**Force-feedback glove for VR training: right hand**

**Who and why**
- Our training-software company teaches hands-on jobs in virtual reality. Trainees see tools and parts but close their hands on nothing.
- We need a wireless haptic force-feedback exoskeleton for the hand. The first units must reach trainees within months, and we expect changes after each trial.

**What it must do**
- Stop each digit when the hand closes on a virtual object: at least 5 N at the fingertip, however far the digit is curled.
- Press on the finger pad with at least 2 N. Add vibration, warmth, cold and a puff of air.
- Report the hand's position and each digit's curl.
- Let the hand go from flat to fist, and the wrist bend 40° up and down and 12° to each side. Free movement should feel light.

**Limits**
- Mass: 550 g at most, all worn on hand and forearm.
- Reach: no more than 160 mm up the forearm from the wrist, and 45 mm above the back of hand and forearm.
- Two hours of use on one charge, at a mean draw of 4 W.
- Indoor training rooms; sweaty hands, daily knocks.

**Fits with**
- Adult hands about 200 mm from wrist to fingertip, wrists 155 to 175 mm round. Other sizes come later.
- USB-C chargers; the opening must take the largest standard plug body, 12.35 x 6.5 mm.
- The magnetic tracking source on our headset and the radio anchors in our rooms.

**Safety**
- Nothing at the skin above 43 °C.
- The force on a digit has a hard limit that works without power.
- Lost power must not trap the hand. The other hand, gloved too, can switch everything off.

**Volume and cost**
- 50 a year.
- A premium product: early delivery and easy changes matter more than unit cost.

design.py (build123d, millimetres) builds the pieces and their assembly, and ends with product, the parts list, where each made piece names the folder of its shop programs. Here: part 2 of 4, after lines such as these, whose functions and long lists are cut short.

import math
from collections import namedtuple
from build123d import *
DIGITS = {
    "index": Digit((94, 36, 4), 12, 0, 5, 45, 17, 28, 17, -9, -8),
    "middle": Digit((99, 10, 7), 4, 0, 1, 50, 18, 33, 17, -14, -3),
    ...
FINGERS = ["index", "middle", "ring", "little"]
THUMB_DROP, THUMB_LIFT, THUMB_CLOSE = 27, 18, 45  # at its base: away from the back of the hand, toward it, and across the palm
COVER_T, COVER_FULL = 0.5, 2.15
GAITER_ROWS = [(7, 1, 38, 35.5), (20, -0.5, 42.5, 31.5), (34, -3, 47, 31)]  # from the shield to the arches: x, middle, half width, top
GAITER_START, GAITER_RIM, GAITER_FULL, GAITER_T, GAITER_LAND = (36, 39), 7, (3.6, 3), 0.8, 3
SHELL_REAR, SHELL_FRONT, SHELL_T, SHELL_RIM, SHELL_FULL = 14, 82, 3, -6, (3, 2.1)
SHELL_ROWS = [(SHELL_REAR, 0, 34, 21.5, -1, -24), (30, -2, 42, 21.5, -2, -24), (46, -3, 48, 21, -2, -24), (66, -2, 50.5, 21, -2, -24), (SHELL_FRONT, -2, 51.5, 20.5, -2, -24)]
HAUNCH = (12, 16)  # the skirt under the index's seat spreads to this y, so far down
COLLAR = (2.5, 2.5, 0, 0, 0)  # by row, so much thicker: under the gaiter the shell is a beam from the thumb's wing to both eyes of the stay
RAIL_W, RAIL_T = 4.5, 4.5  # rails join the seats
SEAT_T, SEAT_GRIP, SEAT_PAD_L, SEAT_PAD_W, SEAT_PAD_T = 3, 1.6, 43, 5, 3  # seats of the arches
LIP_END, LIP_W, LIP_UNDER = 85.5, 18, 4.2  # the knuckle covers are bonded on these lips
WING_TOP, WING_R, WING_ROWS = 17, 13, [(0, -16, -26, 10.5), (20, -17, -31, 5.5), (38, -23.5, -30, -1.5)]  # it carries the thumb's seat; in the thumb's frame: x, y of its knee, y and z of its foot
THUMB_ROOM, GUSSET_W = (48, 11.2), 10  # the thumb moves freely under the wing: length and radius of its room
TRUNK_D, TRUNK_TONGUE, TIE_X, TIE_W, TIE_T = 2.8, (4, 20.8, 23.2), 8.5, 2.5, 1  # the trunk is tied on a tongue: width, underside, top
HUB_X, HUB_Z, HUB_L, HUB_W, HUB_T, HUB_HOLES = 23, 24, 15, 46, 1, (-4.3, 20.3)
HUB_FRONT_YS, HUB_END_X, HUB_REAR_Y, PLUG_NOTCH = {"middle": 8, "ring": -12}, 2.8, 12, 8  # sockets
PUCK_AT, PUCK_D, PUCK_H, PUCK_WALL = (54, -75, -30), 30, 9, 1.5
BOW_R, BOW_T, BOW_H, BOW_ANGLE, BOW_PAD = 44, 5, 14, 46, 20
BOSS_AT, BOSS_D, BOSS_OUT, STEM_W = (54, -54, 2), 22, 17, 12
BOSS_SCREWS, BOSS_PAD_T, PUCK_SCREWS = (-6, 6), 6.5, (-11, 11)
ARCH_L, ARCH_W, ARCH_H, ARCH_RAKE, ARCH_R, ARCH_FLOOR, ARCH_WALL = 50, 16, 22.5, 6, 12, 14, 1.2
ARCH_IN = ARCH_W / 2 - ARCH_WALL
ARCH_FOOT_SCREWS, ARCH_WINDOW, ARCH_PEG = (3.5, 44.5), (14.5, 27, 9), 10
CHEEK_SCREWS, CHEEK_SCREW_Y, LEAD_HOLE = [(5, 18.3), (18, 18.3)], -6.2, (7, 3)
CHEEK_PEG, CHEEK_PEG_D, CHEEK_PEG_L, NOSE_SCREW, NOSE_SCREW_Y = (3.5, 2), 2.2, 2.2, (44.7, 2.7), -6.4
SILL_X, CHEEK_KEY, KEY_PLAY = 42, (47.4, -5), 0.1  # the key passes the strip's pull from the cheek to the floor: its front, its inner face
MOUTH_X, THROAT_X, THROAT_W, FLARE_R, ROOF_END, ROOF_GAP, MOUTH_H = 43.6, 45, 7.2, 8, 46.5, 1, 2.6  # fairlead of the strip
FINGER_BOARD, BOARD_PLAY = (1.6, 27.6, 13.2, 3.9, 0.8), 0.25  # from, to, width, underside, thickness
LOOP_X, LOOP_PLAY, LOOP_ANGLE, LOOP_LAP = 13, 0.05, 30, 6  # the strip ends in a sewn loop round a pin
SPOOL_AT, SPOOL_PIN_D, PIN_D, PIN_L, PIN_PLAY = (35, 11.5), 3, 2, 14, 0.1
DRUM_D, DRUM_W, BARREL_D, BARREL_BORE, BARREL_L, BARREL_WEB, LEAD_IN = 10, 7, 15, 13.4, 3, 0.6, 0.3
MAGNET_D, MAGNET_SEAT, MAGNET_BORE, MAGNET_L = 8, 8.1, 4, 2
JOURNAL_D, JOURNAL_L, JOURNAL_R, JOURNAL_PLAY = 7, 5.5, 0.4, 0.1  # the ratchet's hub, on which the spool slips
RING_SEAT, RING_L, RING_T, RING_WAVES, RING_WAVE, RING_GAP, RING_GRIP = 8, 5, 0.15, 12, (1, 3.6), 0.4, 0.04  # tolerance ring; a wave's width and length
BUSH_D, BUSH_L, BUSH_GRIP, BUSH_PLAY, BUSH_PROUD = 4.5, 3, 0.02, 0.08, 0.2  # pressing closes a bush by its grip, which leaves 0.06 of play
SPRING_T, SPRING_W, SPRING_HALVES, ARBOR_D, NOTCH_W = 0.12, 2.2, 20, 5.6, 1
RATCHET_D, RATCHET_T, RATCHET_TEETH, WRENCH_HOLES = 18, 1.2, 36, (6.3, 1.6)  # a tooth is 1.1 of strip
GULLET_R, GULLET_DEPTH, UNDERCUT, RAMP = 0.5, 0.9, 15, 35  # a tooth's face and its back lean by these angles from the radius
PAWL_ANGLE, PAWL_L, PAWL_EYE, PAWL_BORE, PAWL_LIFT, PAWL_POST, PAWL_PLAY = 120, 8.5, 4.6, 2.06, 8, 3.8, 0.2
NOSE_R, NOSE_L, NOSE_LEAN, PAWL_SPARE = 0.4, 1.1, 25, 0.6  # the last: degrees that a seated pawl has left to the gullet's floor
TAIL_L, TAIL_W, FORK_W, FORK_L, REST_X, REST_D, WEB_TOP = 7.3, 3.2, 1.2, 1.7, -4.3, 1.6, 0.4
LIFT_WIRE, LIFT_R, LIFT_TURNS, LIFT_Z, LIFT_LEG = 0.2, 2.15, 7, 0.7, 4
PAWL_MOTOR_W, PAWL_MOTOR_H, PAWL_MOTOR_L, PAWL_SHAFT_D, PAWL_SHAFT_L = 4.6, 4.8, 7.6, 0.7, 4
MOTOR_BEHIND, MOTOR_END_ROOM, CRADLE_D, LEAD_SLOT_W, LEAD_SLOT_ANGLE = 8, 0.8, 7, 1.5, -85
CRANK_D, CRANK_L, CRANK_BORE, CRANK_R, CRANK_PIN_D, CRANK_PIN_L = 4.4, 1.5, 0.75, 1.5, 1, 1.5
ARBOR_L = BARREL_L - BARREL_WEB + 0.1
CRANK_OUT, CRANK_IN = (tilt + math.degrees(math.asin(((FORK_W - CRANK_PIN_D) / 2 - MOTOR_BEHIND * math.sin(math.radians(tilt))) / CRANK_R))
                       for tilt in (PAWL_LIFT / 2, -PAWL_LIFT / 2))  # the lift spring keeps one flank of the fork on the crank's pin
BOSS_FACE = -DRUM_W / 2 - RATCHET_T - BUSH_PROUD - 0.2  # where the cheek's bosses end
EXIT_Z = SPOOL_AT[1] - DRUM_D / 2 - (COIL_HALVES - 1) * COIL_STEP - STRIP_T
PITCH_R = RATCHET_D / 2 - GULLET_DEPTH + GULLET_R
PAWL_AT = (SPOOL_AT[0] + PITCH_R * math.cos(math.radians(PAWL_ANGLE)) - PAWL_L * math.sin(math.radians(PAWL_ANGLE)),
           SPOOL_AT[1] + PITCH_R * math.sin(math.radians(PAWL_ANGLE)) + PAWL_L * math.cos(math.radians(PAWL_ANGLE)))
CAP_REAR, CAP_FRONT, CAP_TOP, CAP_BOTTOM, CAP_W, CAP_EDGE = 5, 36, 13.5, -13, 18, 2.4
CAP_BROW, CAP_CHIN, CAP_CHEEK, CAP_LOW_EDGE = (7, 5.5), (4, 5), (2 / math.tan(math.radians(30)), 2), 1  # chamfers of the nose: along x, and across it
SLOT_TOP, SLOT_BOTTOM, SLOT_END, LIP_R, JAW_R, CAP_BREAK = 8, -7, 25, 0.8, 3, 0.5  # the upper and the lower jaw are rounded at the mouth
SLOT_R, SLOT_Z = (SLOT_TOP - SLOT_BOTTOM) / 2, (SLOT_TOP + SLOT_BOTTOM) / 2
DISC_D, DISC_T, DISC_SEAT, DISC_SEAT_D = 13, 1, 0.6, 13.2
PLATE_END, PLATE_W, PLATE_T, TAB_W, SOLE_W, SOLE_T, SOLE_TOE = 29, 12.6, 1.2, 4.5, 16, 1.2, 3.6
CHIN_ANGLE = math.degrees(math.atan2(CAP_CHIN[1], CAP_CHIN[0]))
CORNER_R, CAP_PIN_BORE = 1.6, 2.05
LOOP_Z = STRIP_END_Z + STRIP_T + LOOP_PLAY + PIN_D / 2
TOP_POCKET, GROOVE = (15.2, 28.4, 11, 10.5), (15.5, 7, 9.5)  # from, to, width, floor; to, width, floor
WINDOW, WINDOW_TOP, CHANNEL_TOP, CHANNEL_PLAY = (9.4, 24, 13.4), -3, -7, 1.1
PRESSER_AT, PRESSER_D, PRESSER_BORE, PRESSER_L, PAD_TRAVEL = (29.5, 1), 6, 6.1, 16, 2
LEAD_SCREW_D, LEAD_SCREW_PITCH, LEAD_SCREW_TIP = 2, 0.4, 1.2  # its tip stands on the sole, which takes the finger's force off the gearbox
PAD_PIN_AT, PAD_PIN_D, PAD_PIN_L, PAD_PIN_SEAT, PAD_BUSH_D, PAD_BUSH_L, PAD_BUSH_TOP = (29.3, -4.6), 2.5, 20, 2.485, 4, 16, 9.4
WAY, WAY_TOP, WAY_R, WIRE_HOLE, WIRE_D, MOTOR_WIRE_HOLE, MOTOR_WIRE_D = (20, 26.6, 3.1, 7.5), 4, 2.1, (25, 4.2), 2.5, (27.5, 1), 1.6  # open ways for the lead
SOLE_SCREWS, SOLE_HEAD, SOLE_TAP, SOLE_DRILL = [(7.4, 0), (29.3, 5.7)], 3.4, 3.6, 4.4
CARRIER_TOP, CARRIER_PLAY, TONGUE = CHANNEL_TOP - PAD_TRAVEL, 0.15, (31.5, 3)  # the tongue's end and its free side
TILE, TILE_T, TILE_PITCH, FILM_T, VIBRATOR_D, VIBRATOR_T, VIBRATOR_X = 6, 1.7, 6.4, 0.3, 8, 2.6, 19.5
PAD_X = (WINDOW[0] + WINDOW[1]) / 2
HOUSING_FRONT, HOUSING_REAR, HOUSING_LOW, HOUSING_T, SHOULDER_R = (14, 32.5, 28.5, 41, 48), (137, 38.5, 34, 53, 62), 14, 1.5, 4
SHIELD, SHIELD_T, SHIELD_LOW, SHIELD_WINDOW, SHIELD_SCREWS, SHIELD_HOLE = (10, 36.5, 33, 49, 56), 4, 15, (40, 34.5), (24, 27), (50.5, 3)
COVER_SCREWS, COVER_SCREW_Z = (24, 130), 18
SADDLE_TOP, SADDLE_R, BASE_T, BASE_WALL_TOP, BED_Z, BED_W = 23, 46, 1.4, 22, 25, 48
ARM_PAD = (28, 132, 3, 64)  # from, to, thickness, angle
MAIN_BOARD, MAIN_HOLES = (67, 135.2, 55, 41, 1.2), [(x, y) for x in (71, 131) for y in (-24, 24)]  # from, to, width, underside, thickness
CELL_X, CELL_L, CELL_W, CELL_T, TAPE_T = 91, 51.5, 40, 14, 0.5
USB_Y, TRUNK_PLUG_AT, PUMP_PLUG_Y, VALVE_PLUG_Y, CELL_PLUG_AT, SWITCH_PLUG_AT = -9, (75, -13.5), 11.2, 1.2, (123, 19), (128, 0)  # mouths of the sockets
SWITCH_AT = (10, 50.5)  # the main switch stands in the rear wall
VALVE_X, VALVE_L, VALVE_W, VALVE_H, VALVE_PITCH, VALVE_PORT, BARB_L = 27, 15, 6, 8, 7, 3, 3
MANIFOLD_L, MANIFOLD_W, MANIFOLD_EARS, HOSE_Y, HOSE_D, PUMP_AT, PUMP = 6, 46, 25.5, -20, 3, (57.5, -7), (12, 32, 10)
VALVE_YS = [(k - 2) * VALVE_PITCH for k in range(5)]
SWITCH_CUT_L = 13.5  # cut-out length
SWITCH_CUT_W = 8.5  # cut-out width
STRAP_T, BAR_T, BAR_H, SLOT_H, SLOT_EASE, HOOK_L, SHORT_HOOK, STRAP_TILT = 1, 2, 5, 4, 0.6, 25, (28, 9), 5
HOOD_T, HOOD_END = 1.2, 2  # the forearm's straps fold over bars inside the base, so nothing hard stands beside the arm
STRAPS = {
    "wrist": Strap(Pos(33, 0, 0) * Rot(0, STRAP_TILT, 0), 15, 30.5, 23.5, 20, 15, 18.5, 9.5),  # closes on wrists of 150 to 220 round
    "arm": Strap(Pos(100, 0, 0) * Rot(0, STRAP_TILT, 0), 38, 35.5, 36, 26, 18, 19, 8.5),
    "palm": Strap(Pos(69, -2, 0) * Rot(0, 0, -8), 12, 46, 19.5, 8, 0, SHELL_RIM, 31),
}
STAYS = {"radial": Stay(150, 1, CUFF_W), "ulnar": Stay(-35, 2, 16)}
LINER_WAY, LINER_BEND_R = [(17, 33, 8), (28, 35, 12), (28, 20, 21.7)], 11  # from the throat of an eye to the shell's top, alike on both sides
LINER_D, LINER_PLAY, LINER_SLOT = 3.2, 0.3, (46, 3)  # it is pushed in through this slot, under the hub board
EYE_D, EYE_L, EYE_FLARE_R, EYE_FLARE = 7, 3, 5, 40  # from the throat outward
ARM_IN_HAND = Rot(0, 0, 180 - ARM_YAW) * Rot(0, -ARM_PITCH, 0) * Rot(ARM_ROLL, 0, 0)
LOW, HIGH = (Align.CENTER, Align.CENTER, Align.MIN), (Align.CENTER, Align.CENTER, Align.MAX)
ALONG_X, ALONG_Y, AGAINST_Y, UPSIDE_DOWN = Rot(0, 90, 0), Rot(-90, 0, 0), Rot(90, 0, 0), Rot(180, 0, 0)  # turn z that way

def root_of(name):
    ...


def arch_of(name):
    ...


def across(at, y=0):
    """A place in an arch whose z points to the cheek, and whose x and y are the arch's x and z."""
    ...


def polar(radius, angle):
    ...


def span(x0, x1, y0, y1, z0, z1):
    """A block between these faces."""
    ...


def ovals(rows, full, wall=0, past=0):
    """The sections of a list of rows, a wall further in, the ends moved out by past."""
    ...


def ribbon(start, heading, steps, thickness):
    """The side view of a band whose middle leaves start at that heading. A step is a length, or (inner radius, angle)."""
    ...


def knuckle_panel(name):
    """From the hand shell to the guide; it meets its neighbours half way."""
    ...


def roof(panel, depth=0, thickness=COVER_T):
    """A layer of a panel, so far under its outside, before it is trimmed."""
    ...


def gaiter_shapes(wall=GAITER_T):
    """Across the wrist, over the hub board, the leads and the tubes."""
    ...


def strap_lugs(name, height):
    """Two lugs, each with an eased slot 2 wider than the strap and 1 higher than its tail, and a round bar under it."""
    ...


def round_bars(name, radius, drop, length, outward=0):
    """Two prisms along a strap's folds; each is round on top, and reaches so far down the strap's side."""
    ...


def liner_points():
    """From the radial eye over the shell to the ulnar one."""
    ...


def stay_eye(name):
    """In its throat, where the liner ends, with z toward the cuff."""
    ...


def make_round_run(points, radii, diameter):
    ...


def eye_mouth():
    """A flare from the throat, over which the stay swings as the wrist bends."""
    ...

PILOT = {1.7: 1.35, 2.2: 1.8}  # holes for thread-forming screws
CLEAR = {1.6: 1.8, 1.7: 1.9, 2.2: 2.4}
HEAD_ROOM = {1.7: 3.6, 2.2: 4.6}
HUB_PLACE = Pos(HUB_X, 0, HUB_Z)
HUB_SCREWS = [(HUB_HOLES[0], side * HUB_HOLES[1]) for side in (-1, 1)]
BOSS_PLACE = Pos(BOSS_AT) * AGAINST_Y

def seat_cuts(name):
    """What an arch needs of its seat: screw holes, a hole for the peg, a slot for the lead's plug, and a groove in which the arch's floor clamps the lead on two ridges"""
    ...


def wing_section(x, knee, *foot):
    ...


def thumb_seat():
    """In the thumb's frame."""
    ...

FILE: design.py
def make_hand_shell():
    wall_x, band, thumb = GAITER_ROWS[-1][0], STRAPS["palm"], root_of("thumb")
    with BuildPart() as shell:
        loft(ovals([(x, y, half + more / 2, top + more, *rest) for (x, y, half, top, *rest), more in zip(SHELL_ROWS, COLLAR)], SHELL_FULL))
        split(bisect_by=Plane.XY.offset(HUB_Z - 0.6), keep=Keep.BOTTOM)
        with BuildPart():  # the gaiter is bonded on this wall
            add(span(wall_x - GAITER_LAND, wall_x, -60, 60, SHELL_RIM - 1, 60))
            add(gaiter_shapes().room, mode=Mode.INTERSECT)
        with Locations([HUB_PLACE * Pos(x, y) for x, y in HUB_SCREWS]):
            Cylinder(2.2, 9, align=HIGH)
        with Locations(BOSS_PLACE):
            Cylinder(BOSS_D / 2 - 1, 16, align=HIGH)  # pad for the side bracket
        with Locations(arch_of("little")):
            add(span(-1, ARCH_L - 10, -ARCH_W / 2 - 1.2, 4 - ARCH_W / 2, -14, -1))  # skirts under the outer seats
        with BuildSketch(Plane(arch_of("index") * Plane.YZ.location)):
            Polygon((0, 0), (0, -HAUNCH[1]), (HAUNCH[0], -HAUNCH[1]), (ARCH_W / 2 + SEAT_T, 0), align=None)
        extrude(amount=ARCH_L)
        add(span(0, 100, -80, 80, -60, SHELL_RIM), mode=Mode.SUBTRACT)
        loft([thumb * wing_section(*row) for row in WING_ROWS], ruled=True)
        with BuildPart(mode=Mode.SUBTRACT):  # the room for the hand, less the bracket's pad, the roots of the lugs and a web to the little finger's seat
            loft(ovals(SHELL_ROWS, SHELL_FULL, SHELL_T, 0.5))
            with Locations(BOSS_PLACE):
                Cylinder(BOSS_D / 2 - 1.5, BOSS_PAD_T, align=HIGH, mode=Mode.SUBTRACT)
            with Locations(band.place, band.place * Rot(0, 0, 180)):
                add(span(-band.width / 2 - 4, band.width / 2 + 4, band.half + STRAP_T, 60, -10, 12), mode=Mode.SUBTRACT)
            with Locations(arch_of("little")):
                add(span(-1, ARCH_L, ARCH_W / 2, ARCH_W / 2 + RAIL_W, -SEAT_T, 15), mode=Mode.SUBTRACT)
        for name in FINGERS:
            with Locations(arch_of(name)):
                add(span(-1, ARCH_L, -ARCH_W / 2 - 1.2, ARCH_W / 2 + 1.2, -SEAT_T, 0))
                for y in [ARCH_W / 2] * (name != "index") + [-ARCH_W / 2 - RAIL_W] * (name != "little"):
                    add(span(-1, ARCH_L, y, y + RAIL_W, -RAIL_T, 0))
        split(bisect_by=Plane.YZ.offset(SHELL_FRONT), keep=Keep.BOTTOM)
        for name in FINGERS:
            with BuildPart():
                add(arch_of(name) * span(SEAT_PAD_L + 1, ARCH_L + 5, -LIP_W / 2, LIP_W / 2, -LIP_UNDER, 0))
                split(bisect_by=Plane.YZ.offset(LIP_END), keep=Keep.BOTTOM)
                add(root_of(name) * roof(knuckle_panel(name), COVER_T, LIP_UNDER), mode=Mode.INTERSECT)
        with BuildSketch(Plane(thumb * Rot(0, 0, -THUMB_LIFT) * Pos(-20, 0, 0) * Plane.YZ.location)):  # room for the thumb as it lifts
            with Locations((15, 0)):
                SlotCenterToCenter(30, 2 * THUMB_ROOM[1])
        extrude(amount=20 + THUMB_ROOM[0], mode=Mode.SUBTRACT)
        add(thumb * thumb_seat())
        with BuildPart():  # a rib round the liner, which ends in the two eyes
            radial, ulnar = ((stay_eye(name) * Pos(0, 0, EYE_L)).position for name in STAYS)
            add(make_round_run([radial, *liner_points()[1:-1], ulnar], LINER_BEND_R, EYE_D))
            split(bisect_by=Plane.XY.offset(HUB_Z - 0.6), keep=Keep.BOTTOM)
        add(make_round_run(liner_points(), LINER_BEND_R, LINER_D + LINER_PLAY), mode=Mode.SUBTRACT)
        with Locations(*map(stay_eye, STAYS)):
            add(eye_mouth(), mode=Mode.SUBTRACT)
        with Locations(Pos(LINER_WAY[-1][0], 0, LINER_WAY[-1][2] - LINER_D / 4)):
            Box(LINER_SLOT[1], LINER_SLOT[0], LINER_D, align=LOW, mode=Mode.SUBTRACT)
        width, low, high = TRUNK_TONGUE
        add([span(TIE_X - 0.1, SHELL_REAR + 1, -width / 2, width / 2, low, high), span(TIE_X - 1.3, TIE_X - 0.1, -width / 2 - TIE_T, width / 2 + TIE_T, low, high)])
        with Locations(*map(arch_of, FINGERS)):
            add(span(-0.1, SEAT_PAD_L + 0.1, -ARCH_W / 2 - 0.1, ARCH_W / 2 + 0.1, -SEAT_T - SEAT_PAD_T - 0.5, -SEAT_T), mode=Mode.SUBTRACT)  # room for the pads
            add(span(-8, 0, -2.5, 2.5, LEAD_HOLE[0] - 2.5, ARCH_H), mode=Mode.SUBTRACT)  # notches for the leads
        for name in DIGITS:
            add([arch_of(name) * cut for cut in (span(-0.2, ARCH_L + 0.2 + 5 * (name != "thumb"), -ARCH_W / 2 - 0.2, ARCH_W / 2 + 0.2, 0, ARCH_H), seat_cuts(name))], mode=Mode.SUBTRACT)
        with Locations([(0, y, HUB_Z + HUB_T) for y in HUB_FRONT_YS.values()]):
            add(span(wall_x - GAITER_LAND - 1, wall_x + 0.5, -PLUG_NOTCH / 2, PLUG_NOTCH / 2, -0.5, 10), mode=Mode.SUBTRACT)  # and for two plugs
        with Locations(band.place):
            add(span(-band.width / 2 - 1, band.width / 2 + 1, -60, 60, -10, band.fold + SLOT_H), mode=Mode.SUBTRACT)
        add(strap_lugs("palm", 9))
        with Locations([HUB_PLACE * Pos(x, y) for x, y in HUB_SCREWS]):
            Cylinder(PILOT[1.7] / 2, 10, align=HIGH, mode=Mode.SUBTRACT)
        with Locations([BOSS_PLACE * Pos(x, 0) for x in BOSS_SCREWS]):
            Cylinder(PILOT[2.2] / 2, BOSS_PAD_T - 1, align=HIGH, mode=Mode.SUBTRACT)
        with Locations(BOSS_PLACE):
            Cylinder(2.2, BOSS_PAD_T + 1, align=HIGH, mode=Mode.SUBTRACT)  # takes the bracket's hollow spigot
    return shell.part


def make_cable_tie():
    """Round the trunk and its tongue"""
    width, low, high = TRUNK_TONGUE
    with BuildPart() as tie:
        with BuildSketch(Plane.YZ) as loop:
            Polygon((-width / 2, low), (width / 2, low), (width / 2, high), (TRUNK_D / 3, high + TRUNK_D), (-TRUNK_D / 3, high + TRUNK_D), (-width / 2, high), align=None)
            inside = loop.sketch_local
            offset(amount=TIE_T)
            with Locations((width / 2, high)):
                Rectangle(3, 3, align=Align.MIN)  # its head
            add(inside, mode=Mode.SUBTRACT)
        extrude(amount=TIE_W)
    return tie.part


def make_seat_pad():
    """Two foam strips lie under each seat; lead, tube and screws lie between them"""
    with BuildPart() as pad:
        extrude(rounded(0, SEAT_PAD_L, -SEAT_PAD_W / 2, SEAT_PAD_W / 2), -SEAT_PAD_T)
    return pad.part


def make_side_bracket():
    """A boss on the hand's edge, a stem, and a bow that carries the puck; in the puck's frame."""
    drop, inward = BOSS_AT[2] - PUCK_AT[2], PUCK_AT[1] - BOSS_AT[1]
    boss = Pos(0, drop, inward)
    with BuildPart() as bracket:
        with Locations(boss):
            Cylinder(BOSS_D / 2, BOSS_OUT, align=LOW)
        fillet(bracket.edges().sort_by(Axis.Z)[-1], 4)
        with Locations(boss):
            Cylinder(2, 2, align=HIGH)
        with BuildSketch(Plane.YZ):
            Polygon((0, -BOW_T - 1), (drop, inward + BOSS_OUT - 11), (drop, inward + BOSS_OUT - 4), (0, -0.5), align=None)
        extrude(amount=STEM_W / 2, both=True)
        with BuildSketch(Plane.XZ):
            with Locations((0, -BOW_R)):
                SlotArc(Edge.make_circle(BOW_R - BOW_T / 2, start_angle=90 - BOW_ANGLE, end_angle=90 + BOW_ANGLE), BOW_T)
        extrude(amount=BOW_H / 2, both=True)
        with Locations([Pos(0, 0, -BOW_R) * Rot(0, side * (BOW_ANGLE - 6), 0) * Pos(0, 0, BOW_R - BOW_T - 1.5) for side in (-1, 1)]):
            Cylinder(BOW_PAD / 2, BOW_T + 2, align=LOW)
        Cylinder(PUCK_D / 2 - 1, BOW_T - 1, align=HIGH)
        with Locations([boss * Pos(x, 0) for x in BOSS_SCREWS]):
            Cylinder(CLEAR[2.2] / 2, 6, mode=Mode.SUBTRACT)
        with Locations([boss * Pos(x, 0, 2) for x in BOSS_SCREWS]):
            Cylinder(HEAD_ROOM[2.2] / 2, 30, align=LOW, mode=Mode.SUBTRACT)
        with Locations(boss * Pos(0, 0, -2)):
            Cylinder(1.2, 9, align=LOW, mode=Mode.SUBTRACT)  # the puck's lead passes through boss and bow
        add(span(-1.5, 1.5, 6, drop, inward + 2, inward + 8), mode=Mode.SUBTRACT)
        with Locations((0, 9, 0)):
            Cylinder(2, 30, mode=Mode.SUBTRACT)
        with Locations([(x, 0, 0) for x in PUCK_SCREWS]):
            Cylinder(CLEAR[1.7] / 2, 12, mode=Mode.SUBTRACT)
        with Locations([(x, 0, -SEAT_GRIP) for x in PUCK_SCREWS]):
            Cylinder(HEAD_ROOM[1.7] / 2, 12, align=HIGH, mode=Mode.SUBTRACT)
    return bracket.part


def make_puck():
    with BuildPart() as puck:
        Cylinder(PUCK_D / 2, PUCK_H, align=LOW)
        fillet(puck.edges().sort_by(Axis.Z)[-1], 2.5)
        Cylinder(PUCK_D / 2 - PUCK_WALL, PUCK_H - PUCK_WALL, align=LOW, mode=Mode.SUBTRACT)
        with Locations([(x, 0, 0) for x in PUCK_SCREWS]):
            Box(5.4, 4.4, PUCK_H - 1, align=LOW)
            Cylinder(PILOT[1.7] / 2, 5, align=LOW, mode=Mode.SUBTRACT)
    return puck.part


# ---------------------------------------------------------------- arch

SPOOL_PLACE, PAWL_PLACE = across(SPOOL_AT), across(PAWL_AT) * Rot(0, 0, PAWL_ANGLE - 90 + PAWL_LIFT)
MOTOR_PLACE = PAWL_PLACE * Rot(0, 0, -PAWL_LIFT / 2) * Pos(-MOTOR_BEHIND, 0, 0)
CRANK_PLACE = MOTOR_PLACE * Rot(0, 0, CRANK_OUT) * Pos(0, 0, DRUM_W / 2 - PAWL_PLAY)
PAWL_REST = Vector(REST_X, -(TAIL_W + REST_D) / 2)
MOUTH_TOP = EXIT_Z + MOUTH_H


def arch_outline(inset=0):
    """The arch from the side; inset moves its top and its nose in."""
    shift = inset * math.hypot(ARCH_RAKE, ARCH_H) / ARCH_H
    with BuildSketch() as outline:
        Polygon((0, 0), (ARCH_L - shift, 0), (ARCH_L - shift - ARCH_RAKE * (1 - inset / ARCH_H), ARCH_H - inset), (0, ARCH_H - inset), align=None)
        fillet(outline.vertices().group_by(Axis.Y)[-1].sort_by(Axis.X)[-1], ARCH_R - inset)
    return outline.sketch


def core_outline():
    """What lies under the white band."""
    with BuildSketch() as outline:
        add(arch_outline())
        Rectangle(ARCH_L, MOUTH_TOP, align=Align.MIN, mode=Mode.INTERSECT)
        add(arch_outline(ARCH_WALL + 0.1))
    return outline.sketch


def mouth():
    """The strip's way out: over a round sill, under a roof that keeps it flat, between two flanks that flare to 30 degrees"""
    with BuildPart() as way:
        with BuildSketch(Plane.XZ) as side:
            Polygon((SILL_X, EXIT_Z), (ARCH_L - 2.5, EXIT_Z), (ARCH_L, EXIT_Z - 2), (ARCH_L, MOUTH_TOP + 1), (ROOF_END, MOUTH_TOP + 1), (ROOF_END, EXIT_Z + ROOF_GAP), (SILL_X, EXIT_Z + ROOF_GAP), align=None)
            fillet(side.vertices().filter_by_position(Axis.X, ARCH_L - 3, ARCH_L - 2), 3)
        extrude(amount=ARCH_IN - 1, both=True)
        with Locations([(THROAT_X, side * (THROAT_W / 2 + FLARE_R), 0) for side in (-1, 1)]):
            Cylinder(FLARE_R, ARCH_H, align=LOW, mode=Mode.SUBTRACT)
    return way.part


def cheek_key(play=0):
    """What the cheek has of the sill: a key round its screw, and one flank of the mouth"""
    front, face = CHEEK_KEY
    with BuildPart() as key:
        add(span(SILL_X - play, front + play, -ARCH_IN - play, face, -play, EXIT_Z + 1))
        add(span(MOUTH_X - play, ARCH_L, -ARCH_IN - play, play - THROAT_W / 2 - 0.05, EXIT_Z + KEY_PLAY - play, MOUTH_TOP + play))
    return key.part


def make_arch_body():
    x0, x1, width, low, thick = FINGER_BOARD
    wall = Pos(0, 0, -ARCH_IN)
    with BuildPart() as body:
        extrude(Plane.XZ.offset(-ARCH_W / 2) * arch_outline(), ARCH_WALL)
        extrude(Plane.XZ * core_outline(), ARCH_IN, both=True)
        with BuildSketch(Plane.XZ.offset(-ARCH_IN)):  # the room inside
            Polygon((ARCH_WALL, low), (6.5, low), (6.5, ARCH_WALL), (SILL_X, ARCH_WALL), (SILL_X, EXIT_Z), (MOUTH_X, EXIT_Z), (MOUTH_X, MOUTH_TOP), (ARCH_L, MOUTH_TOP), (ARCH_L, ARCH_H), (ARCH_WALL, ARCH_H), align=None)
        extrude(amount=ARCH_W, mode=Mode.SUBTRACT)
        add([mouth(), cheek_key(KEY_PLAY)], mode=Mode.SUBTRACT)
        add(span(ARCH_WINDOW[0], ARCH_WINDOW[1], -ARCH_WINDOW[2] / 2, ARCH_WINDOW[2] / 2, -1, 2), mode=Mode.SUBTRACT)
        add(span(ARCH_WALL, x1 + 1.2, ARCH_IN - 0.9, ARCH_IN, ARCH_WALL, low + thick + 1.2))  # groove and end stop for the board
        add(span(x0 - BOARD_PLAY / 2, x1 + BOARD_PLAY / 2, 0, (width + BOARD_PLAY) / 2, low, low + thick + BOARD_PLAY), mode=Mode.SUBTRACT)
        with Locations([across(at, ARCH_IN) for at in CHEEK_SCREWS]):
            Cylinder(2.5, ARCH_IN - 2, align=LOW)
            Cylinder(1.8, ARCH_IN + 2, align=LOW)
        with Locations(across(CHEEK_PEG, -ARCH_IN)):
            Cylinder(CHEEK_PEG_D / 2 + KEY_PLAY, CHEEK_PEG_L + 0.5, align=HIGH, mode=Mode.SUBTRACT)
        with Locations(*[across(at, -2) for at in CHEEK_SCREWS], across(NOSE_SCREW, CHEEK_KEY[1] - 0.5)):
            Cylinder(PILOT[1.7] / 2, 5.5, align=HIGH, mode=Mode.SUBTRACT)
        with BuildSketch(Plane(PAWL_PLACE * wall)):  # a web ties the pawl's post and its rest to the motor's cradle
            Polygon((0, 1.5), (-MOTOR_BEHIND, 1.5), (-MOTOR_BEHIND, -1.5), (REST_X, PAWL_REST.Y), (0, -1.5), align=None)
        extrude(amount=ARCH_IN + WEB_TOP)
        with Locations(PAWL_PLACE * wall):
            Cylinder(PAWL_POST / 2, ARCH_IN + DRUM_W / 2 - PAWL_PLAY, align=LOW)
            with Locations(PAWL_REST):
                Cylinder(REST_D / 2, ARCH_IN + DRUM_W / 2 + RATCHET_T, align=LOW)
        with Locations(MOTOR_PLACE * wall):  # the cradle has room behind the motor for its terminals, and a slot for its leads
            Cylinder(CRADLE_D / 2, ARCH_IN + WEB_TOP, align=LOW)
            Cylinder(PAWL_MOTOR_W / 2 - 0.5, 2 * MOTOR_END_ROOM, align=LOW, mode=Mode.SUBTRACT)
            with Locations((0, 0, MOTOR_END_ROOM)):
                add(motor_can(0.15), mode=Mode.SUBTRACT)
            with Locations(Rot(0, 0, LEAD_SLOT_ANGLE)):
                add(span(0, CRADLE_D / 2 + 0.3, -LEAD_SLOT_W / 2, LEAD_SLOT_W / 2, 0, ARCH_W), mode=Mode.SUBTRACT)
        with Locations(SPOOL_PLACE * wall):  # slotted arbor of the spring
            Cylinder(ARBOR_D / 2, ARBOR_L - LEAD_IN, align=LOW)
            with Locations((0, 0, ARBOR_L - LEAD_IN)):
                Cone(ARBOR_D / 2, ARBOR_D / 2 - LEAD_IN, LEAD_IN, align=LOW)
            with Locations((ARBOR_D / 2, 0, 0)):
                Box(1.2, 0.6, 4, align=LOW, mode=Mode.SUBTRACT)
        for at, pin in ((SPOOL_AT, SPOOL_PIN_D), (PAWL_AT, PIN_D)):
            with Locations(across(at, PIN_L / 2)):
                Cylinder((pin + PIN_PLAY) / 2, PIN_L, align=LOW, mode=Mode.SUBTRACT)
        with Locations([(x, 0, 0) for x in ARCH_FOOT_SCREWS]):
            Cylinder(PILOT[1.7] / 2, EXIT_Z, align=LOW, mode=Mode.SUBTRACT)
        with Locations((ARCH_PEG, 0, 0)):
            Cone(1.2, 1.5, 2, align=HIGH)
        with Locations(Pos(0, 0, LEAD_HOLE[0]) * ALONG_X):  # the lead is laid in through a slit
            Cylinder(LEAD_HOLE[1] / 2, 4, mode=Mode.SUBTRACT)
        add(span(-1, 2, -ARCH_W, 0, LEAD_HOLE[0] - 0.7, LEAD_HOLE[0] + 0.7), mode=Mode.SUBTRACT)
    return body.part


def make_arch_cheek():
    x0, x1, width, low, thick = FINGER_BOARD
    with BuildPart() as cheek:
        extrude(Plane.XZ.offset(ARCH_IN) * arch_outline(), ARCH_WALL)
        with Locations(across(CHEEK_PEG, -ARCH_IN)):
            Cylinder(CHEEK_PEG_D / 2, CHEEK_PEG_L, align=HIGH)
        chamfer(cheek.edges().group_by(Axis.Y)[-1], 0.4)
        with BuildPart():
            add(cheek_key())
            extrude(Plane.XZ * arch_outline(), ARCH_W, mode=Mode.INTERSECT)
            add(mouth(), mode=Mode.SUBTRACT)
        add(span(7, x1 + 1.2, -ARCH_IN, 0.9 - ARCH_IN, ARCH_WALL + 0.3, low + thick + 1.2))  # groove for the board
        add(span(x0, x1 + BOARD_PLAY / 2, -(width + BOARD_PLAY) / 2, 0, low, low + thick + BOARD_PLAY), mode=Mode.SUBTRACT)
        with Locations([across(at, -ARCH_IN) for at in CHEEK_SCREWS]):
            Cylinder(2.7, ARCH_IN - 2, align=HIGH)
        with Locations(*[across(at, CHEEK_SCREW_Y) for at in CHEEK_SCREWS], across(NOSE_SCREW, NOSE_SCREW_Y)):  # the spool's pin lies between the screws
            Cylinder(CLEAR[1.7] / 2, 10, mode=Mode.SUBTRACT)
            Cylinder(HEAD_ROOM[1.7] / 2, 4, align=LOW, mode=Mode.SUBTRACT)
        for at, pin in ((SPOOL_AT, SPOOL_PIN_D), (PAWL_AT, PIN_D)):  # seats of the two pins
            with Locations(across(at, BOSS_FACE)):
                Cylinder(pin / 2 + 2, ARCH_IN + BOSS_FACE, align=LOW)
                Cylinder((pin + PIN_PLAY) / 2, PIN_L / 2 + BOSS_FACE, align=LOW, mode=Mode.SUBTRACT)
                Cone(pin / 2 + LEAD_IN, pin / 2, LEAD_IN, align=LOW, mode=Mode.SUBTRACT)
    return cheek.part


def make_arch_band():
    with BuildPart() as band:
        with BuildSketch(Plane.XZ):
            add(arch_outline())
            add(arch_outline(ARCH_WALL), mode=Mode.SUBTRACT)
            Rectangle(ARCH_L, MOUTH_TOP + 0.1, align=Align.MIN, mode=Mode.SUBTRACT)
        extrude(amount=ARCH_IN - 0.15, both=True)
        with BuildSketch(Plane.XZ):  # eyes on the body's posts
            with Locations(CHEEK_SCREWS):
                Circle(3.2)
                Circle(1.95, mode=Mode.SUBTRACT)
        extrude(amount=1.85, both=True)
    return band.part


def make_finger_board():
    x0, x1, width, low, thick = FINGER_BOARD
    with BuildPart() as board:
        Box(x1 - x0, width, thick, align=LOW)
    return board.part


BARREL_END = -DRUM_W / 2 - BARREL_L
BARREL_FLOOR = -DRUM_W / 2 - BARREL_WEB


def make_spool():
    top, land, floor = DRUM_W / 2, (JOURNAL_D + JOURNAL_PLAY) / 2, BARREL_FLOOR + MAGNET_L
    with BuildPart() as spool:
        with BuildSketch(Plane.XZ):
            Polygon((RING_SEAT / 2 + LEAD_IN, top), (RING_SEAT / 2, top - LEAD_IN), (RING_SEAT / 2, top - RING_L), (land, top - RING_L), (land, floor), (MAGNET_SEAT / 2, floor), (MAGNET_SEAT / 2, BARREL_FLOOR),
                    (BARREL_BORE / 2, BARREL_FLOOR), (BARREL_BORE / 2, BARREL_END + LEAD_IN), (BARREL_BORE / 2 + LEAD_IN, BARREL_END), (BARREL_D / 2, BARREL_END), (BARREL_D / 2, -top), (DRUM_D / 2, -top),
                    (DRUM_D / 2, top), align=None)
        revolve(axis=Axis.Z)
        with Locations((BARREL_D / 2, 0, BARREL_FLOOR)):
            Box(3, NOTCH_W, BARREL_L, align=HIGH, mode=Mode.SUBTRACT)  # takes the spring's hook
    return spool.part


def make_tolerance_ring():
    """The slip clutch: it stays in the spool, and its waves slide on the ratchet's hub at 0.4 N m. A locked strip gives way at 62 N, or 76 N when it is nearly all out."""
    with BuildPart() as ring:
        add(make_ring(RING_SEAT + RING_GRIP, RING_SEAT - 2 * RING_T, RING_L))
        with BuildPart():
            with Locations((0, 0, RING_L / 2)), PolarLocations(RING_SEAT / 2 - RING_T, RING_WAVES, 180 / RING_WAVES):
                Box(RING_SEAT - JOURNAL_D, *RING_WAVE)
            add(make_ring(RING_SEAT, JOURNAL_D - RING_GRIP, RING_L), mode=Mode.INTERSECT)
        add(span(0, RING_SEAT, -RING_GAP / 2, RING_GAP / 2, 0, RING_L), mode=Mode.SUBTRACT)
    return ring.part


def make_ring(outer, bore, length):
    with BuildPart() as ring:
        Cylinder(outer / 2, length, align=LOW)
        Cylinder(bore / 2, length, align=LOW, mode=Mode.SUBTRACT)
    return ring.part


def make_bush(seat, pin, length):
    return make_ring(seat + BUSH_GRIP, pin + BUSH_PLAY, length)


def gullet_outline():
    """The gap ahead of a tooth, about its centre; x points outward."""
    with BuildSketch() as gullet:
        Circle(GULLET_R)
        face, back = Vector(polar(GULLET_R, UNDERCUT - 90)), Vector(polar(GULLET_R, RAMP + 90))
        Polygon((0, 0), face, face + Vector(polar(GULLET_DEPTH, UNDERCUT)), back + Vector(polar(2 * GULLET_DEPTH, RAMP)), back, align=None)
    return gullet.sketch


def make_ratchet():
    """Its undercut faces lead when the strip is drawn out, and pull the pawl in. The gullets are round, as a 1 mm cutter leaves them"""
    with BuildPart() as ratchet:
        with BuildSketch(Plane.XZ) as section:
            Polygon((BUSH_D / 2, -JOURNAL_L), (JOURNAL_D / 2 - LEAD_IN, -JOURNAL_L), (JOURNAL_D / 2, LEAD_IN - JOURNAL_L), (JOURNAL_D / 2, 0), (RATCHET_D / 2, 0), (RATCHET_D / 2, RATCHET_T), (BUSH_D / 2, RATCHET_T), align=None)
            fillet(section.vertices().sort_by_distance((JOURNAL_D / 2, 0))[0], JOURNAL_R)
        revolve(axis=Axis.Z)
        with BuildSketch():
            with PolarLocations(PITCH_R, RATCHET_TEETH, PAWL_ANGLE):
                add(gullet_outline())
            with PolarLocations(WRENCH_HOLES[0], 2):  # a pin wrench winds the spring, and holds it until the strip has its stop
                Circle(WRENCH_HOLES[1] / 2)
        extrude(amount=RATCHET_T, mode=Mode.SUBTRACT)
    return ratchet.part

def pawl_outline():
    nose, along, beside = Vector(PAWL_L, 0), Vector(polar(NOSE_L, 90 + NOSE_LEAN)), Vector(polar(NOSE_R, NOSE_LEAN))
    crook = nose + along - beside
    with BuildSketch() as outline:
        Circle(PAWL_EYE / 2)
        with Locations(nose):
            Circle(NOSE_R)
        Polygon((0, -PAWL_EYE / 2), (LIFT_LEG - 0.5, -0.1), (LIFT_LEG + 0.5, -0.1), crook, nose - beside, nose + beside, nose + along + beside, (PAWL_L - 2.2, PAWL_EYE / 2), (0, PAWL_EYE / 2), align=None)
        fillet(outline.vertices().sort_by_distance(crook)[0], GULLET_R + 0.1)
        Rectangle(TAIL_L, TAIL_W, align=(Align.MAX, Align.CENTER))
        with Locations((-TAIL_L, 0)):
            SlotOverall(2 * FORK_L, FORK_W, mode=Mode.SUBTRACT)
    return outline.sketch


def make_pawl():
    """It turns on a pin of its own, which takes the strip's whole force; its round nose seats in the gullet, and the forked tail balances it."""
    with BuildPart() as pawl:
        extrude(pawl_outline(), RATCHET_T)
        Cylinder(PAWL_BORE / 2, RATCHET_T, align=LOW, mode=Mode.SUBTRACT)
    return pawl.part


def make_pawl_hub():
    """A crank on the motor's shaft. Its pin lies loose in the pawl's fork, 4.3 to 1, so that the pawl's load and the printer's errors stay off the motor."""
    with BuildPart() as hub:
        Cylinder(CRANK_D / 2, CRANK_L, align=HIGH)
        Cylinder(CRANK_BORE / 2, CRANK_L, align=HIGH, mode=Mode.SUBTRACT)
        with Locations((CRANK_R, 0, 0)):
            Cylinder(CRANK_PIN_D / 2, CRANK_PIN_L, align=LOW)
    return hub.part


def motor_can(play=0):
    with BuildPart() as can:
        with BuildSketch():
            Circle(PAWL_MOTOR_H / 2 + play)
            Rectangle(PAWL_MOTOR_W + 2 * play, 6, mode=Mode.INTERSECT)
        extrude(amount=PAWL_MOTOR_L)
    return can.part


def make_pawl_motor():
    with BuildPart() as motor:
        add(motor_can())
        with Locations((0, 0, PAWL_MOTOR_L)):
            Cylinder(PAWL_SHAFT_D / 2 + 0.02, 3, align=HIGH, mode=Mode.SUBTRACT)
    return motor.part


def make_rod(diameter, length):
    with BuildPart() as rod:
        Cylinder(diameter / 2, length, align=LOW)
    return rod.part


SPRING_INNER, SPRING_OUTER = ARBOR_D / 2 + 0.1, BARREL_BORE / 2 - 0.15
SPRING_Z = BARREL_END + 0.1


def make_spring():
    """A spiral, hooked in the arbor's slot and in the barrel's notch. Drawing the strip winds it up, from 3.7 to 5.7 N mm: 0.55 to 0.95 N."""
    growth = (SPRING_OUTER - SPRING_INNER) / SPRING_HALVES
    halves = [(SPRING_INNER + growth * (k + 0.5) - SPRING_T / 2, 180) for k in range(SPRING_HALVES)]
    with BuildPart() as spring:
        extrude(ribbon((SPRING_INNER - 0.65, -0.15), 0, [0.5, (0.1, 90), *halves, (0.1, -90), 0.6], SPRING_T), SPRING_W, dir=(0, 0, 1))
    return spring.part


LIFT_PITCH = 1.3 * LIFT_WIRE
LIFT_START = math.degrees(math.atan2(PAWL_REST.Y, PAWL_REST.X) - math.acos((LIFT_R + (REST_D + LIFT_WIRE) / 2) / PAWL_REST.length)) + 360
LIFT_HEEL = Vector(*polar(LIFT_R, LIFT_START), LIFT_Z) + Vector(polar(LIFT_LEG + 1, LIFT_START + 90))  # the lift spring's legs end on the pawl's rest and under its arm
LIFT_TOE = Vector(LIFT_LEG, -0.1 - LIFT_WIRE / 2, DRUM_W / 2 + RATCHET_T - 0.1)


def make_lift_spring():
    """A torsion spring on the pawl's post, wound up by 35 degrees: 0.09 N mm, over twice the motor's drag, and more than 50 g asks of the balanced pawl."""
    reach = Vector(LIFT_TOE.X, LIFT_TOE.Y)
    leaves = math.degrees(math.atan2(reach.Y, reach.X) + math.acos(LIFT_R / reach.length))
    height = LIFT_PITCH * (LIFT_TURNS + (LIFT_START - leaves) / 360)
    with BuildPart() as spring:
        with BuildLine() as wire:
            with Locations(Pos(0, 0, LIFT_Z) * Rot(0, 0, LIFT_START)):
                add(Edge.make_helix(LIFT_PITCH, height, LIFT_R, lefthand=True))
            Line(LIFT_HEEL, (*polar(LIFT_R, LIFT_START), LIFT_Z))
            FilletPolyline((*polar(LIFT_R, leaves), LIFT_Z + height), (reach.X, reach.Y, LIFT_Z + height), LIFT_TOE, radius=0.3)
        with BuildSketch(Plane(LIFT_HEEL, z_dir=polar(1, LIFT_START - 90))):
            Circle(LIFT_WIRE / 2)
        sweep(path=wire.wire())
    return spring.part


# ---------------------------------------------------------------- fingertip cap

def slot_outline(more):
    with BuildSketch() as slot:
        with Locations((0, SLOT_Z)):
            SlotOverall(2 * SLOT_END, 2 * (SLOT_R + more))
    return slot.sketch


def cap_outline(more):
    """The cap from the side: a finger's has a slot of 15, the thumb's of 19."""
    top, bottom = CAP_TOP + more, CAP_BOTTOM - more
    with BuildSketch() as outline:
        Polygon((CAP_REAR, bottom), (CAP_FRONT - CAP_CHIN[0], bottom), (CAP_FRONT, bottom + CAP_CHIN[1]), (CAP_FRONT, top - CAP_BROW[1]), (CAP_FRONT - CAP_BROW[0], top), (CAP_REAR, top), align=None)
        add(slot_outline(more), mode=Mode.SUBTRACT)
        for corner, radius in (((CAP_REAR, SLOT_TOP + more), LIP_R), ((CAP_REAR, SLOT_BOTTOM - more), JAW_R), ((CAP_FRONT - CAP_CHIN[0], bottom), SOLE_T)):
            fillet(outline.vertices().sort_by_distance(corner)[0], radius)
    return outline.sketch


def rounded(x0, x1, y0, y1, radius=CORNER_R):
    with BuildSketch() as outline:
        with Locations(((x0 + x1) / 2, (y0 + y1) / 2)):
            RectangleRounded(x1 - x0, y1 - y0, radius)
    return outline.sketch


def cap_pockets(more):
    """Outline, floor and open side of each pocket in a cap"""
    x0, x1, y0, y1 = WAY
    return {
        "top": (rounded(*TOP_POCKET[:2], -TOP_POCKET[2] / 2, TOP_POCKET[2] / 2), TOP_POCKET[3] + more, 1),
        "groove": (rounded(CAP_REAR - 4, GROOVE[0], -GROOVE[1] / 2, GROOVE[1] / 2), GROOVE[2] + more, 1),
        "window": (rounded(*WINDOW[:2], -WINDOW[2] / 2, WINDOW[2] / 2), WINDOW_TOP, -1),
        "channel": (rounded(WINDOW[1] - 4, TONGUE[0] + CHANNEL_PLAY, -WINDOW[2] / 2, TONGUE[1] + CHANNEL_PLAY), CHANNEL_TOP - more, -1),
        "lead": (rounded(x0, x1, y0, y1, WAY_R), WAY_TOP, -1),
    }


def make_cap(more):
    top, bottom = CAP_TOP + more, CAP_BOTTOM - more
    with BuildPart() as cap:
        extrude(Plane.XZ * cap_outline(more), CAP_W / 2, both=True)
        chamfer(cap.faces().filter_by(Axis.Y).edges(), CAP_BREAK)
        for side in (-1, 1):
            y = side * CAP_W / 2
            with BuildSketch(Plane.XY.offset(bottom)):
                Polygon(*[(CAP_FRONT - CAP_CHEEK[0], y), (CAP_FRONT, y - side * CAP_CHEEK[1]), (CAP_FRONT, y)][::side], align=None)
            extrude(amount=top - bottom, mode=Mode.SUBTRACT)
            with BuildSketch(Plane.YZ):
                with Locations((y, top)):
                    RegularPolygon(CAP_EDGE, 4)
                with Locations((y, bottom)):
                    RegularPolygon(CAP_LOW_EDGE, 4)
            extrude(amount=CAP_FRONT, mode=Mode.SUBTRACT)
        for outline, floor, side in cap_pockets(more).values():
            extrude(Plane.XY.offset(floor) * outline, side * 25, mode=Mode.SUBTRACT)
        with Locations(across((LOOP_X, LOOP_Z + more))):
            Cylinder(CAP_PIN_BORE / 2, CAP_W, mode=Mode.SUBTRACT)
        with Locations((*PRESSER_AT, CHANNEL_TOP - more + PRESSER_L)):
            Cylinder(PRESSER_BORE / 2, 30, align=HIGH, mode=Mode.SUBTRACT)
        with Locations((*PAD_PIN_AT, PAD_BUSH_TOP - more)):
            Cylinder(PAD_BUSH_D / 2, 30, align=HIGH, mode=Mode.SUBTRACT)  # takes the bush that guides the pad
        for at, diameter in ((WIRE_HOLE, WIRE_D), (MOTOR_WIRE_HOLE, MOTOR_WIRE_D)):
            with Locations((*at, WAY_TOP)):
                Cylinder(diameter / 2, top, align=LOW, mode=Mode.SUBTRACT)
        with Locations([(x, y, bottom) for x, y in SOLE_SCREWS]):
            Cylinder(0.8, SOLE_TAP, align=LOW, mode=Mode.SUBTRACT)  # M1.6
            Cylinder(0.625, SOLE_DRILL, align=LOW, mode=Mode.SUBTRACT)
        with BuildSketch(Plane.YZ.offset(CAP_FRONT)):
            with Locations((0, SLOT_Z)):
                Circle(DISC_SEAT_D / 2)
        extrude(amount=-DISC_SEAT, mode=Mode.SUBTRACT)
    return cap.part


def make_cap_plate():
    brow = CAP_FRONT - CAP_BROW[0]
    with BuildPart() as plate:
        extrude(Plane.XY.offset(CAP_TOP) * rounded(CAP_REAR, PLATE_END, -PLATE_W / 2, PLATE_W / 2, 2.5), PLATE_T)
        chamfer(plate.faces().sort_by(Axis.Z)[-1].edges(), 0.5)
        with BuildSketch(Plane.XZ):  # the tab runs down over the brow
            Polygon((PLATE_END - 2, CAP_TOP), (brow, CAP_TOP), (brow + CAP_BROW[0] / 2, CAP_TOP - CAP_BROW[1] / 2), (brow + CAP_BROW[0] / 2 + 0.7, CAP_TOP - CAP_BROW[1] / 2 + 0.9),
                    (brow + 0.4, CAP_TOP + PLATE_T), (PLATE_END - 2, CAP_TOP + PLATE_T), align=None)
        extrude(amount=TAB_W / 2, both=True)
        with Locations([(VIBRATOR_X + 0.5, side * (TOP_POCKET[2] / 2 - 0.65), CAP_TOP) for side in (-1, 1)]):
            Box(6, 1, 1.5, align=HIGH)  # ribs that centre it in the pocket
    return plate.part


def sole_steps():
    return [CAP_FRONT - CAP_CHIN[0] - CAP_REAR - SOLE_T * math.tan(math.radians(CHIN_ANGLE / 2)), (SOLE_T, CHIN_ANGLE), SOLE_TOE]


def make_sole():
    with BuildPart() as sole:
        extrude(Plane.XZ * ribbon((CAP_REAR, CAP_BOTTOM - SOLE_T / 2), 0, sole_steps(), SOLE_T), SOLE_W / 2, both=True)
        with Locations([Pos(x, y, CAP_BOTTOM - SOLE_T) * UPSIDE_DOWN for x, y in SOLE_SCREWS]):
            CounterSinkHole(CLEAR[1.6] / 2, SOLE_HEAD / 2, SOLE_T + 1, 90)
    return sole.part


def make_nose_disc():
    with BuildPart() as disc:
        Cylinder(DISC_D / 2, DISC_T, align=LOW)
    return disc.part


def carrier_outline():
    """The block under the tiles, with a tongue for the lead screw and the pin."""
    half = WINDOW[2] / 2 - CARRIER_PLAY
    with BuildSketch() as outline:
        add(rounded(WINDOW[0] + CARRIER_PLAY, WINDOW[1] - CARRIER_PLAY, -half, half, CORNER_R + 0.4))
        add(rounded(PAD_X, TONGUE[0], -half, TONGUE[1], CORNER_R))
        fillet(outline.vertices().sort_by_distance((WINDOW[1], TONGUE[1]))[0], 1.3)
    return outline.sketch


def make_pad_carrier():
    """Lifts the tiles against the finger pad, and passes their heat to the cap through a film of grease"""
    with BuildPart() as carrier:
        extrude(Plane.XY.offset(CAP_BOTTOM) * carrier_outline(), CARRIER_TOP - CAP_BOTTOM)
        with Locations((*PRESSER_AT, CARRIER_TOP)):
            Hole(LEAD_SCREW_D / 2)  # M2
        with Locations((*PAD_PIN_AT, CARRIER_TOP)):
            Hole(PAD_PIN_SEAT / 2)
    return carrier.part


def make_presser_motor():
    with BuildPart() as motor:
        Cylinder(PRESSER_D / 2, PRESSER_L, align=LOW)
        with Locations((0, 0, PRESSER_L / 3)):
            Torus(PRESSER_D / 2, 0.15, mode=Mode.SUBTRACT)  # between gearbox and motor
        Cylinder(0.77, 3, align=LOW, mode=Mode.SUBTRACT)
    return motor.part


def make_presser_screw():
    with BuildPart() as screw:
        with Locations((0, 0, -0.1)):
            Cylinder(LEAD_SCREW_D / 2, CHANNEL_TOP - CAP_BOTTOM - 0.1, align=HIGH)
        chamfer(screw.edges().sort_by(Axis.Z)[0], (LEAD_SCREW_D - LEAD_SCREW_TIP) / 2)
        Cylinder(0.75, 5.8)
    return screw.part


def make_sensor_film():
    """A thermistor lies over the middle of each pair of tiles."""
    with BuildPart() as film:
        Box(TILE + TILE_PITCH, TILE + TILE_PITCH, FILM_T, align=LOW)
        with Locations([(0, side * TILE_PITCH / 2, FILM_T) for side in (-1, 1)]):
            Box(2, 1, 0.1, align=LOW)
    return film.part


def make_block(length, width, height):
    with BuildPart() as block:
        Box(length, width, height, align=LOW)
    return block.part


# ---------------------------------------------------------------- forearm unit

def housing_row(x):
    share = (x - HOUSING_FRONT[0]) / (HOUSING_REAR[0] - HOUSING_FRONT[0])
    return tuple(a + (b - a) * share for a, b in zip(HOUSING_FRONT, HOUSING_REAR))


def crowned(row, wall=0, low=HOUSING_LOW):
    """Two flat flanks under a crowned top."""
    x, below, above, flank, crown = row
    foot = below + (below - above) * (HOUSING_LOW - low) / (flank - HOUSING_LOW) - wall
    with BuildSketch(Plane.YZ.offset(x)) as section:
        with BuildLine():
            Polyline((above - wall * 0.85, flank - wall * 0.85), (foot, low), (-foot, low), (wall * 0.85 - above, flank - wall * 0.85))
            ThreePointArc((wall * 0.85 - above, flank - wall * 0.85), (0, crown - wall), (above - wall * 0.85, flank - wall * 0.85))
        make_face()
        fillet(section.vertices().group_by(Axis.Y)[-1], SHOULDER_R - wall * 0.8)
    return section.sketch


def cover_screw_places():
    """On the flanks, z outward."""
    places = []
    for x in COVER_SCREWS:
        _, below, above, flank, _ = housing_row(x)
        y = below - (below - above) * (COVER_SCREW_Z - HOUSING_LOW) / (flank - HOUSING_LOW)
        taper = (HOUSING_REAR[1] - HOUSING_FRONT[1]) / (HOUSING_REAR[0] - HOUSING_FRONT[0])
        places += [Location(Plane((x, side * y, COVER_SCREW_Z), z_dir=(-taper, side, (below - above) / (flank - HOUSING_LOW)))) for side in (-1, 1)]
    return places


def saddle(radius):
    with BuildPart() as arm:
        with Locations(Pos(0, 0, SADDLE_TOP - SADDLE_R) * ALONG_X):
            Cylinder(radius, 150, align=LOW)
    return arm.part


def make_forearm_cover():
    with BuildPart() as cover:
        loft([crowned(HOUSING_FRONT), crowned(HOUSING_REAR)])
        loft([crowned(housing_row(x), HOUSING_T, HOUSING_LOW - 1) for x in (HOUSING_FRONT[0] - 1, HOUSING_REAR[0] + 1)], mode=Mode.SUBTRACT)
        with Locations(cover_screw_places()):
            Cylinder(CLEAR[1.7] / 2, 6, mode=Mode.SUBTRACT)
    return cover.part


def make_forearm_base():
    front, rear, inset = HOUSING_FRONT[0], HOUSING_REAR[0], HOUSING_T + 0.15
    board_z = MAIN_BOARD[3] + MAIN_BOARD[4]
    with BuildPart() as base:
        loft([crowned(housing_row(x), inset) for x in (front, rear)])
        with BuildPart(mode=Mode.SUBTRACT):  # the room between the end walls
            loft([crowned(housing_row(x), inset + BASE_T) for x in (front + BASE_T, rear - BASE_T)])
            add(span(front + BASE_T, rear - BASE_T, -50, 50, BASE_WALL_TOP, 70))
            add(saddle(SADDLE_R + BASE_T), mode=Mode.SUBTRACT)
        with BuildSketch(Plane.XY.offset(HOUSING_LOW)):
            Polygon((front, -HOUSING_FRONT[1] + 0.5), (rear, -HOUSING_REAR[1] + 0.5), (rear, HOUSING_REAR[1] - 0.5), (front, HOUSING_FRONT[1] - 0.5), align=None)
        extrude(amount=-BASE_T - 0.6)
        add(span(VALVE_X - MANIFOLD_L, CELL_X + CELL_L / 2 + 2, -BED_W / 2, BED_W / 2, BED_Z - 1.2, BED_Z))  # bed of valves, pump and cell
        for y in (-BED_W / 2, BED_W / 2 - 1):
            add(span(VALVE_X - MANIFOLD_L, CELL_X + CELL_L / 2 + 2, y, y + 1, HOUSING_LOW, BED_Z))
        for x in (PUMP_AT[0] - PUMP[0] / 2 - 1.3, PUMP_AT[0] + PUMP[0] / 2 + 0.3):
            add(span(x, x + 1, PUMP_AT[1] - 8, PUMP_AT[1] + 8, BED_Z - 1, BED_Z + 4))
        for name in ("wrist", "arm"):  # a hood round each strap's fold, and the bar in it
            room, length = BAR_T / 2 + STRAP_T + SLOT_EASE, STRAPS[name].width + 2
            with BuildPart():
                add(round_bars(name, room + HOOD_T, 10, length + 2 * HOOD_END, 10))
                loft([crowned(housing_row(x), inset) for x in (front, rear)], mode=Mode.INTERSECT)
            add(round_bars(name, room, 10, length, 10), mode=Mode.SUBTRACT)
            add(round_bars(name, BAR_T / 2 - 0.05, BAR_H - BAR_T, length + HOOD_END))
        with Locations([(x, y, MAIN_BOARD[3]) for x, y in MAIN_HOLES]):
            Cylinder(2.5, MAIN_BOARD[3] - HOUSING_LOW, align=HIGH)
            Cylinder(PILOT[2.2] / 2, 7, align=HIGH, mode=Mode.SUBTRACT)
        with Locations([(VALVE_X - MANIFOLD_L / 2, side * MANIFOLD_EARS, BED_Z) for side in (-1, 1)]):
            Cylinder(2.3, BED_Z - HOUSING_LOW, align=HIGH)
            Cylinder(PILOT[1.7] / 2, 4.6, align=HIGH, mode=Mode.SUBTRACT)
        with Locations([at * Pos(0, 0, -HOUSING_T) for at in cover_screw_places()]):
            Cylinder(2.2, 4.5, align=HIGH)
            Cylinder(PILOT[1.7] / 2, 4.6, align=HIGH, mode=Mode.SUBTRACT)
        with Locations([Pos(front, side * SHIELD_SCREWS[0], SHIELD_SCREWS[1]) * ALONG_X for side in (-1, 1)]):
            Cylinder(2.5, 5, align=LOW)
            Cylinder(PILOT[2.2] / 2, 6, align=LOW, mode=Mode.SUBTRACT)
        add(saddle(SADDLE_R), mode=Mode.SUBTRACT)
        add(span(front - 1, front + 3, -SHIELD_WINDOW[0] / 2, SHIELD_WINDOW[0] / 2, BED_Z, SHIELD_WINDOW[1]), mode=Mode.SUBTRACT)
        with BuildSketch(Plane.YZ.offset(rear)):
            with Locations((USB_Y, board_z + 1.7)):
                RectangleRounded(13.4, 7.5, 0.5)  # clears the largest USB Type-C plug body, 12.35 x 6.5, by 0.5
            with Locations(SWITCH_AT):
                Rectangle(SWITCH_CUT_L, SWITCH_CUT_W)  # main switch
        extrude(amount=-BASE_T, mode=Mode.SUBTRACT)
    return base.part


def make_shield():
    x = SHIELD[0]
    with BuildPart() as shield:
        extrude(crowned(SHIELD, low=SHIELD_LOW), SHIELD_T, dir=(1, 0, 0))
        fillet(shield.faces().sort_by(Axis.X)[0].edges().filter_by_position(Axis.Z, SHIELD_LOW + 1, 99), 1.5)
        with BuildPart():  # the gaiter is bonded on this rib
            add(span(x - GAITER_LAND, x, -50, 50, SHIELD_SCREWS[1] + 4, 50))
            add(ARM_IN_HAND.inverse() * gaiter_shapes().room, mode=Mode.INTERSECT)
            add(ARM_IN_HAND.inverse() * gaiter_shapes(GAITER_T + HOUSING_T).room, mode=Mode.SUBTRACT)
        add(saddle(SADDLE_R), mode=Mode.SUBTRACT)
        add(span(x - 1, x + SHIELD_T + 1, -SHIELD_WINDOW[0] / 2, SHIELD_WINDOW[0] / 2, 0, SHIELD_WINDOW[1]), mode=Mode.SUBTRACT)  # way for leads and tubes
        with Locations([Pos(x + 2, side * SHIELD_SCREWS[0], SHIELD_SCREWS[1]) * ALONG_X for side in (-1, 1)]):
            Cylinder(CLEAR[2.2] / 2, 6, mode=Mode.SUBTRACT)
            Cylinder(HEAD_ROOM[2.2] / 2, 2.2, align=HIGH, mode=Mode.SUBTRACT)
        with Locations(Pos(x, 0, SHIELD_HOLE[0]) * ALONG_X):
            Cylinder(SHIELD_HOLE[1] / 2, SHIELD_T, mode=Mode.SUBTRACT)
    return shield.part


def arm_pad_steps():
    thick, angle = ARM_PAD[2:]
    return [2, (SADDLE_R - thick - 2, -angle / 2)]


def make_arm_pad():
    """Foam under the saddle"""
    x0, x1, thick, _ = ARM_PAD
    with BuildPart() as pad:
        extrude(Plane.YZ.offset(x0) * ribbon((0, SADDLE_TOP - thick / 2), 0, arm_pad_steps(), thick), x1 - x0, dir=(1, 0, 0))
        mirror(about=Plane.XZ)
    return pad.part


def make_board(length, width, thickness, holes, hole):
    with BuildPart() as board:
        with BuildSketch():
            RectangleRounded(length, width, 1)
            with Locations(holes):
                Circle(hole / 2, mode=Mode.SUBTRACT)
        extrude(amount=thickness)
    return board.part


MAIN_X = (MAIN_BOARD[0] + MAIN_BOARD[1]) / 2
MAIN_SCREWS = [(x - MAIN_X, y) for x, y in MAIN_HOLES]


def make_main_board():
    return make_board(MAIN_BOARD[1] - MAIN_BOARD[0], MAIN_BOARD[2], MAIN_BOARD[4], MAIN_SCREWS, CLEAR[2.2])


def make_hub_board():
    return make_board(HUB_L, HUB_W, HUB_T, HUB_SCREWS, CLEAR[1.7])


def make_manifold():
    """Leads the pump's air to the five valves"""
    with BuildPart() as manifold:
        Box(MANIFOLD_L, MANIFOLD_W, VALVE_H, align=LOW)
        with BuildSketch():
            SlotCenterToCenter(2 * MANIFOLD_EARS, MANIFOLD_L, rotation=90)
            with Locations((0, -MANIFOLD_EARS), (0, MANIFOLD_EARS)):
                Circle(CLEAR[1.7] / 2, mode=Mode.SUBTRACT)
        extrude(amount=SEAT_GRIP)
        with Locations(Pos(0, 0, VALVE_H / 2) * ALONG_Y):
            Cylinder(1.4, 2 * abs(HOSE_Y) + HOSE_D, mode=Mode.SUBTRACT)
        with Locations([Pos(0, y, VALVE_H / 2) * ALONG_X for y in VALVE_YS]):
            Cylinder(VALVE_PORT / 2 + 0.15, MANIFOLD_L, align=LOW, mode=Mode.SUBTRACT)
        with Locations(Pos(0, HOSE_Y, VALVE_H / 2) * ALONG_X):
            Cylinder(HOSE_D / 2, MANIFOLD_L, align=LOW, mode=Mode.SUBTRACT)  # the pump's hose is cemented in
    return manifold.part


def make_valve():
    with BuildPart() as valve:
        add(span(0, VALVE_L, -VALVE_W / 2, VALVE_W / 2, 0, VALVE_H))
        fillet(valve.edges().filter_by(Axis.X), 0.8)
        with Locations(Pos(0, 0, VALVE_H / 2) * ALONG_X):
            Cylinder(VALVE_PORT / 2, 1.6, align=HIGH)
            Cylinder(0.5, VALVE_L + BARB_L / 2, align=LOW)
            with Locations((0, 0, VALVE_L + BARB_L / 2)):
                Cone(0.7, 0.4, BARB_L / 2, align=LOW)  # barb for the tube
    return valve.part


def make_pump():
    length, width, height = PUMP
    with BuildPart() as pump:
        add(span(-length / 2, length / 2, -width / 2, 0, 0, height))
        fillet(pump.edges().filter_by(Axis.Y), 1)
        with BuildSketch(Plane.XZ):
            with Locations((0, height / 2)):
                Circle(length / 2)
                Rectangle(length, height, mode=Mode.INTERSECT)
        extrude(amount=-width / 2)
        with Locations(Pos(-length / 2, HOSE_Y - PUMP_AT[1], VALVE_H / 2) * ALONG_X):
            Cylinder(1.1, BARB_L, align=HIGH)
    return pump.part


def make_cell():
    with BuildPart() as cell:
        with Locations((-2.25, 0, CELL_T / 2)):
            Box(CELL_L - 4.5, CELL_W, CELL_T)
        fillet(cell.edges().filter_by(Axis.X), 0.3 * CELL_T)
    return cell.part


def make_cell_guard():
    with BuildPart() as guard:
        with Locations((CELL_L / 2 - 2.25, 0, CELL_T / 2)):
            Box(4.5, CELL_W - 1.5, 3.6)
    return guard.part
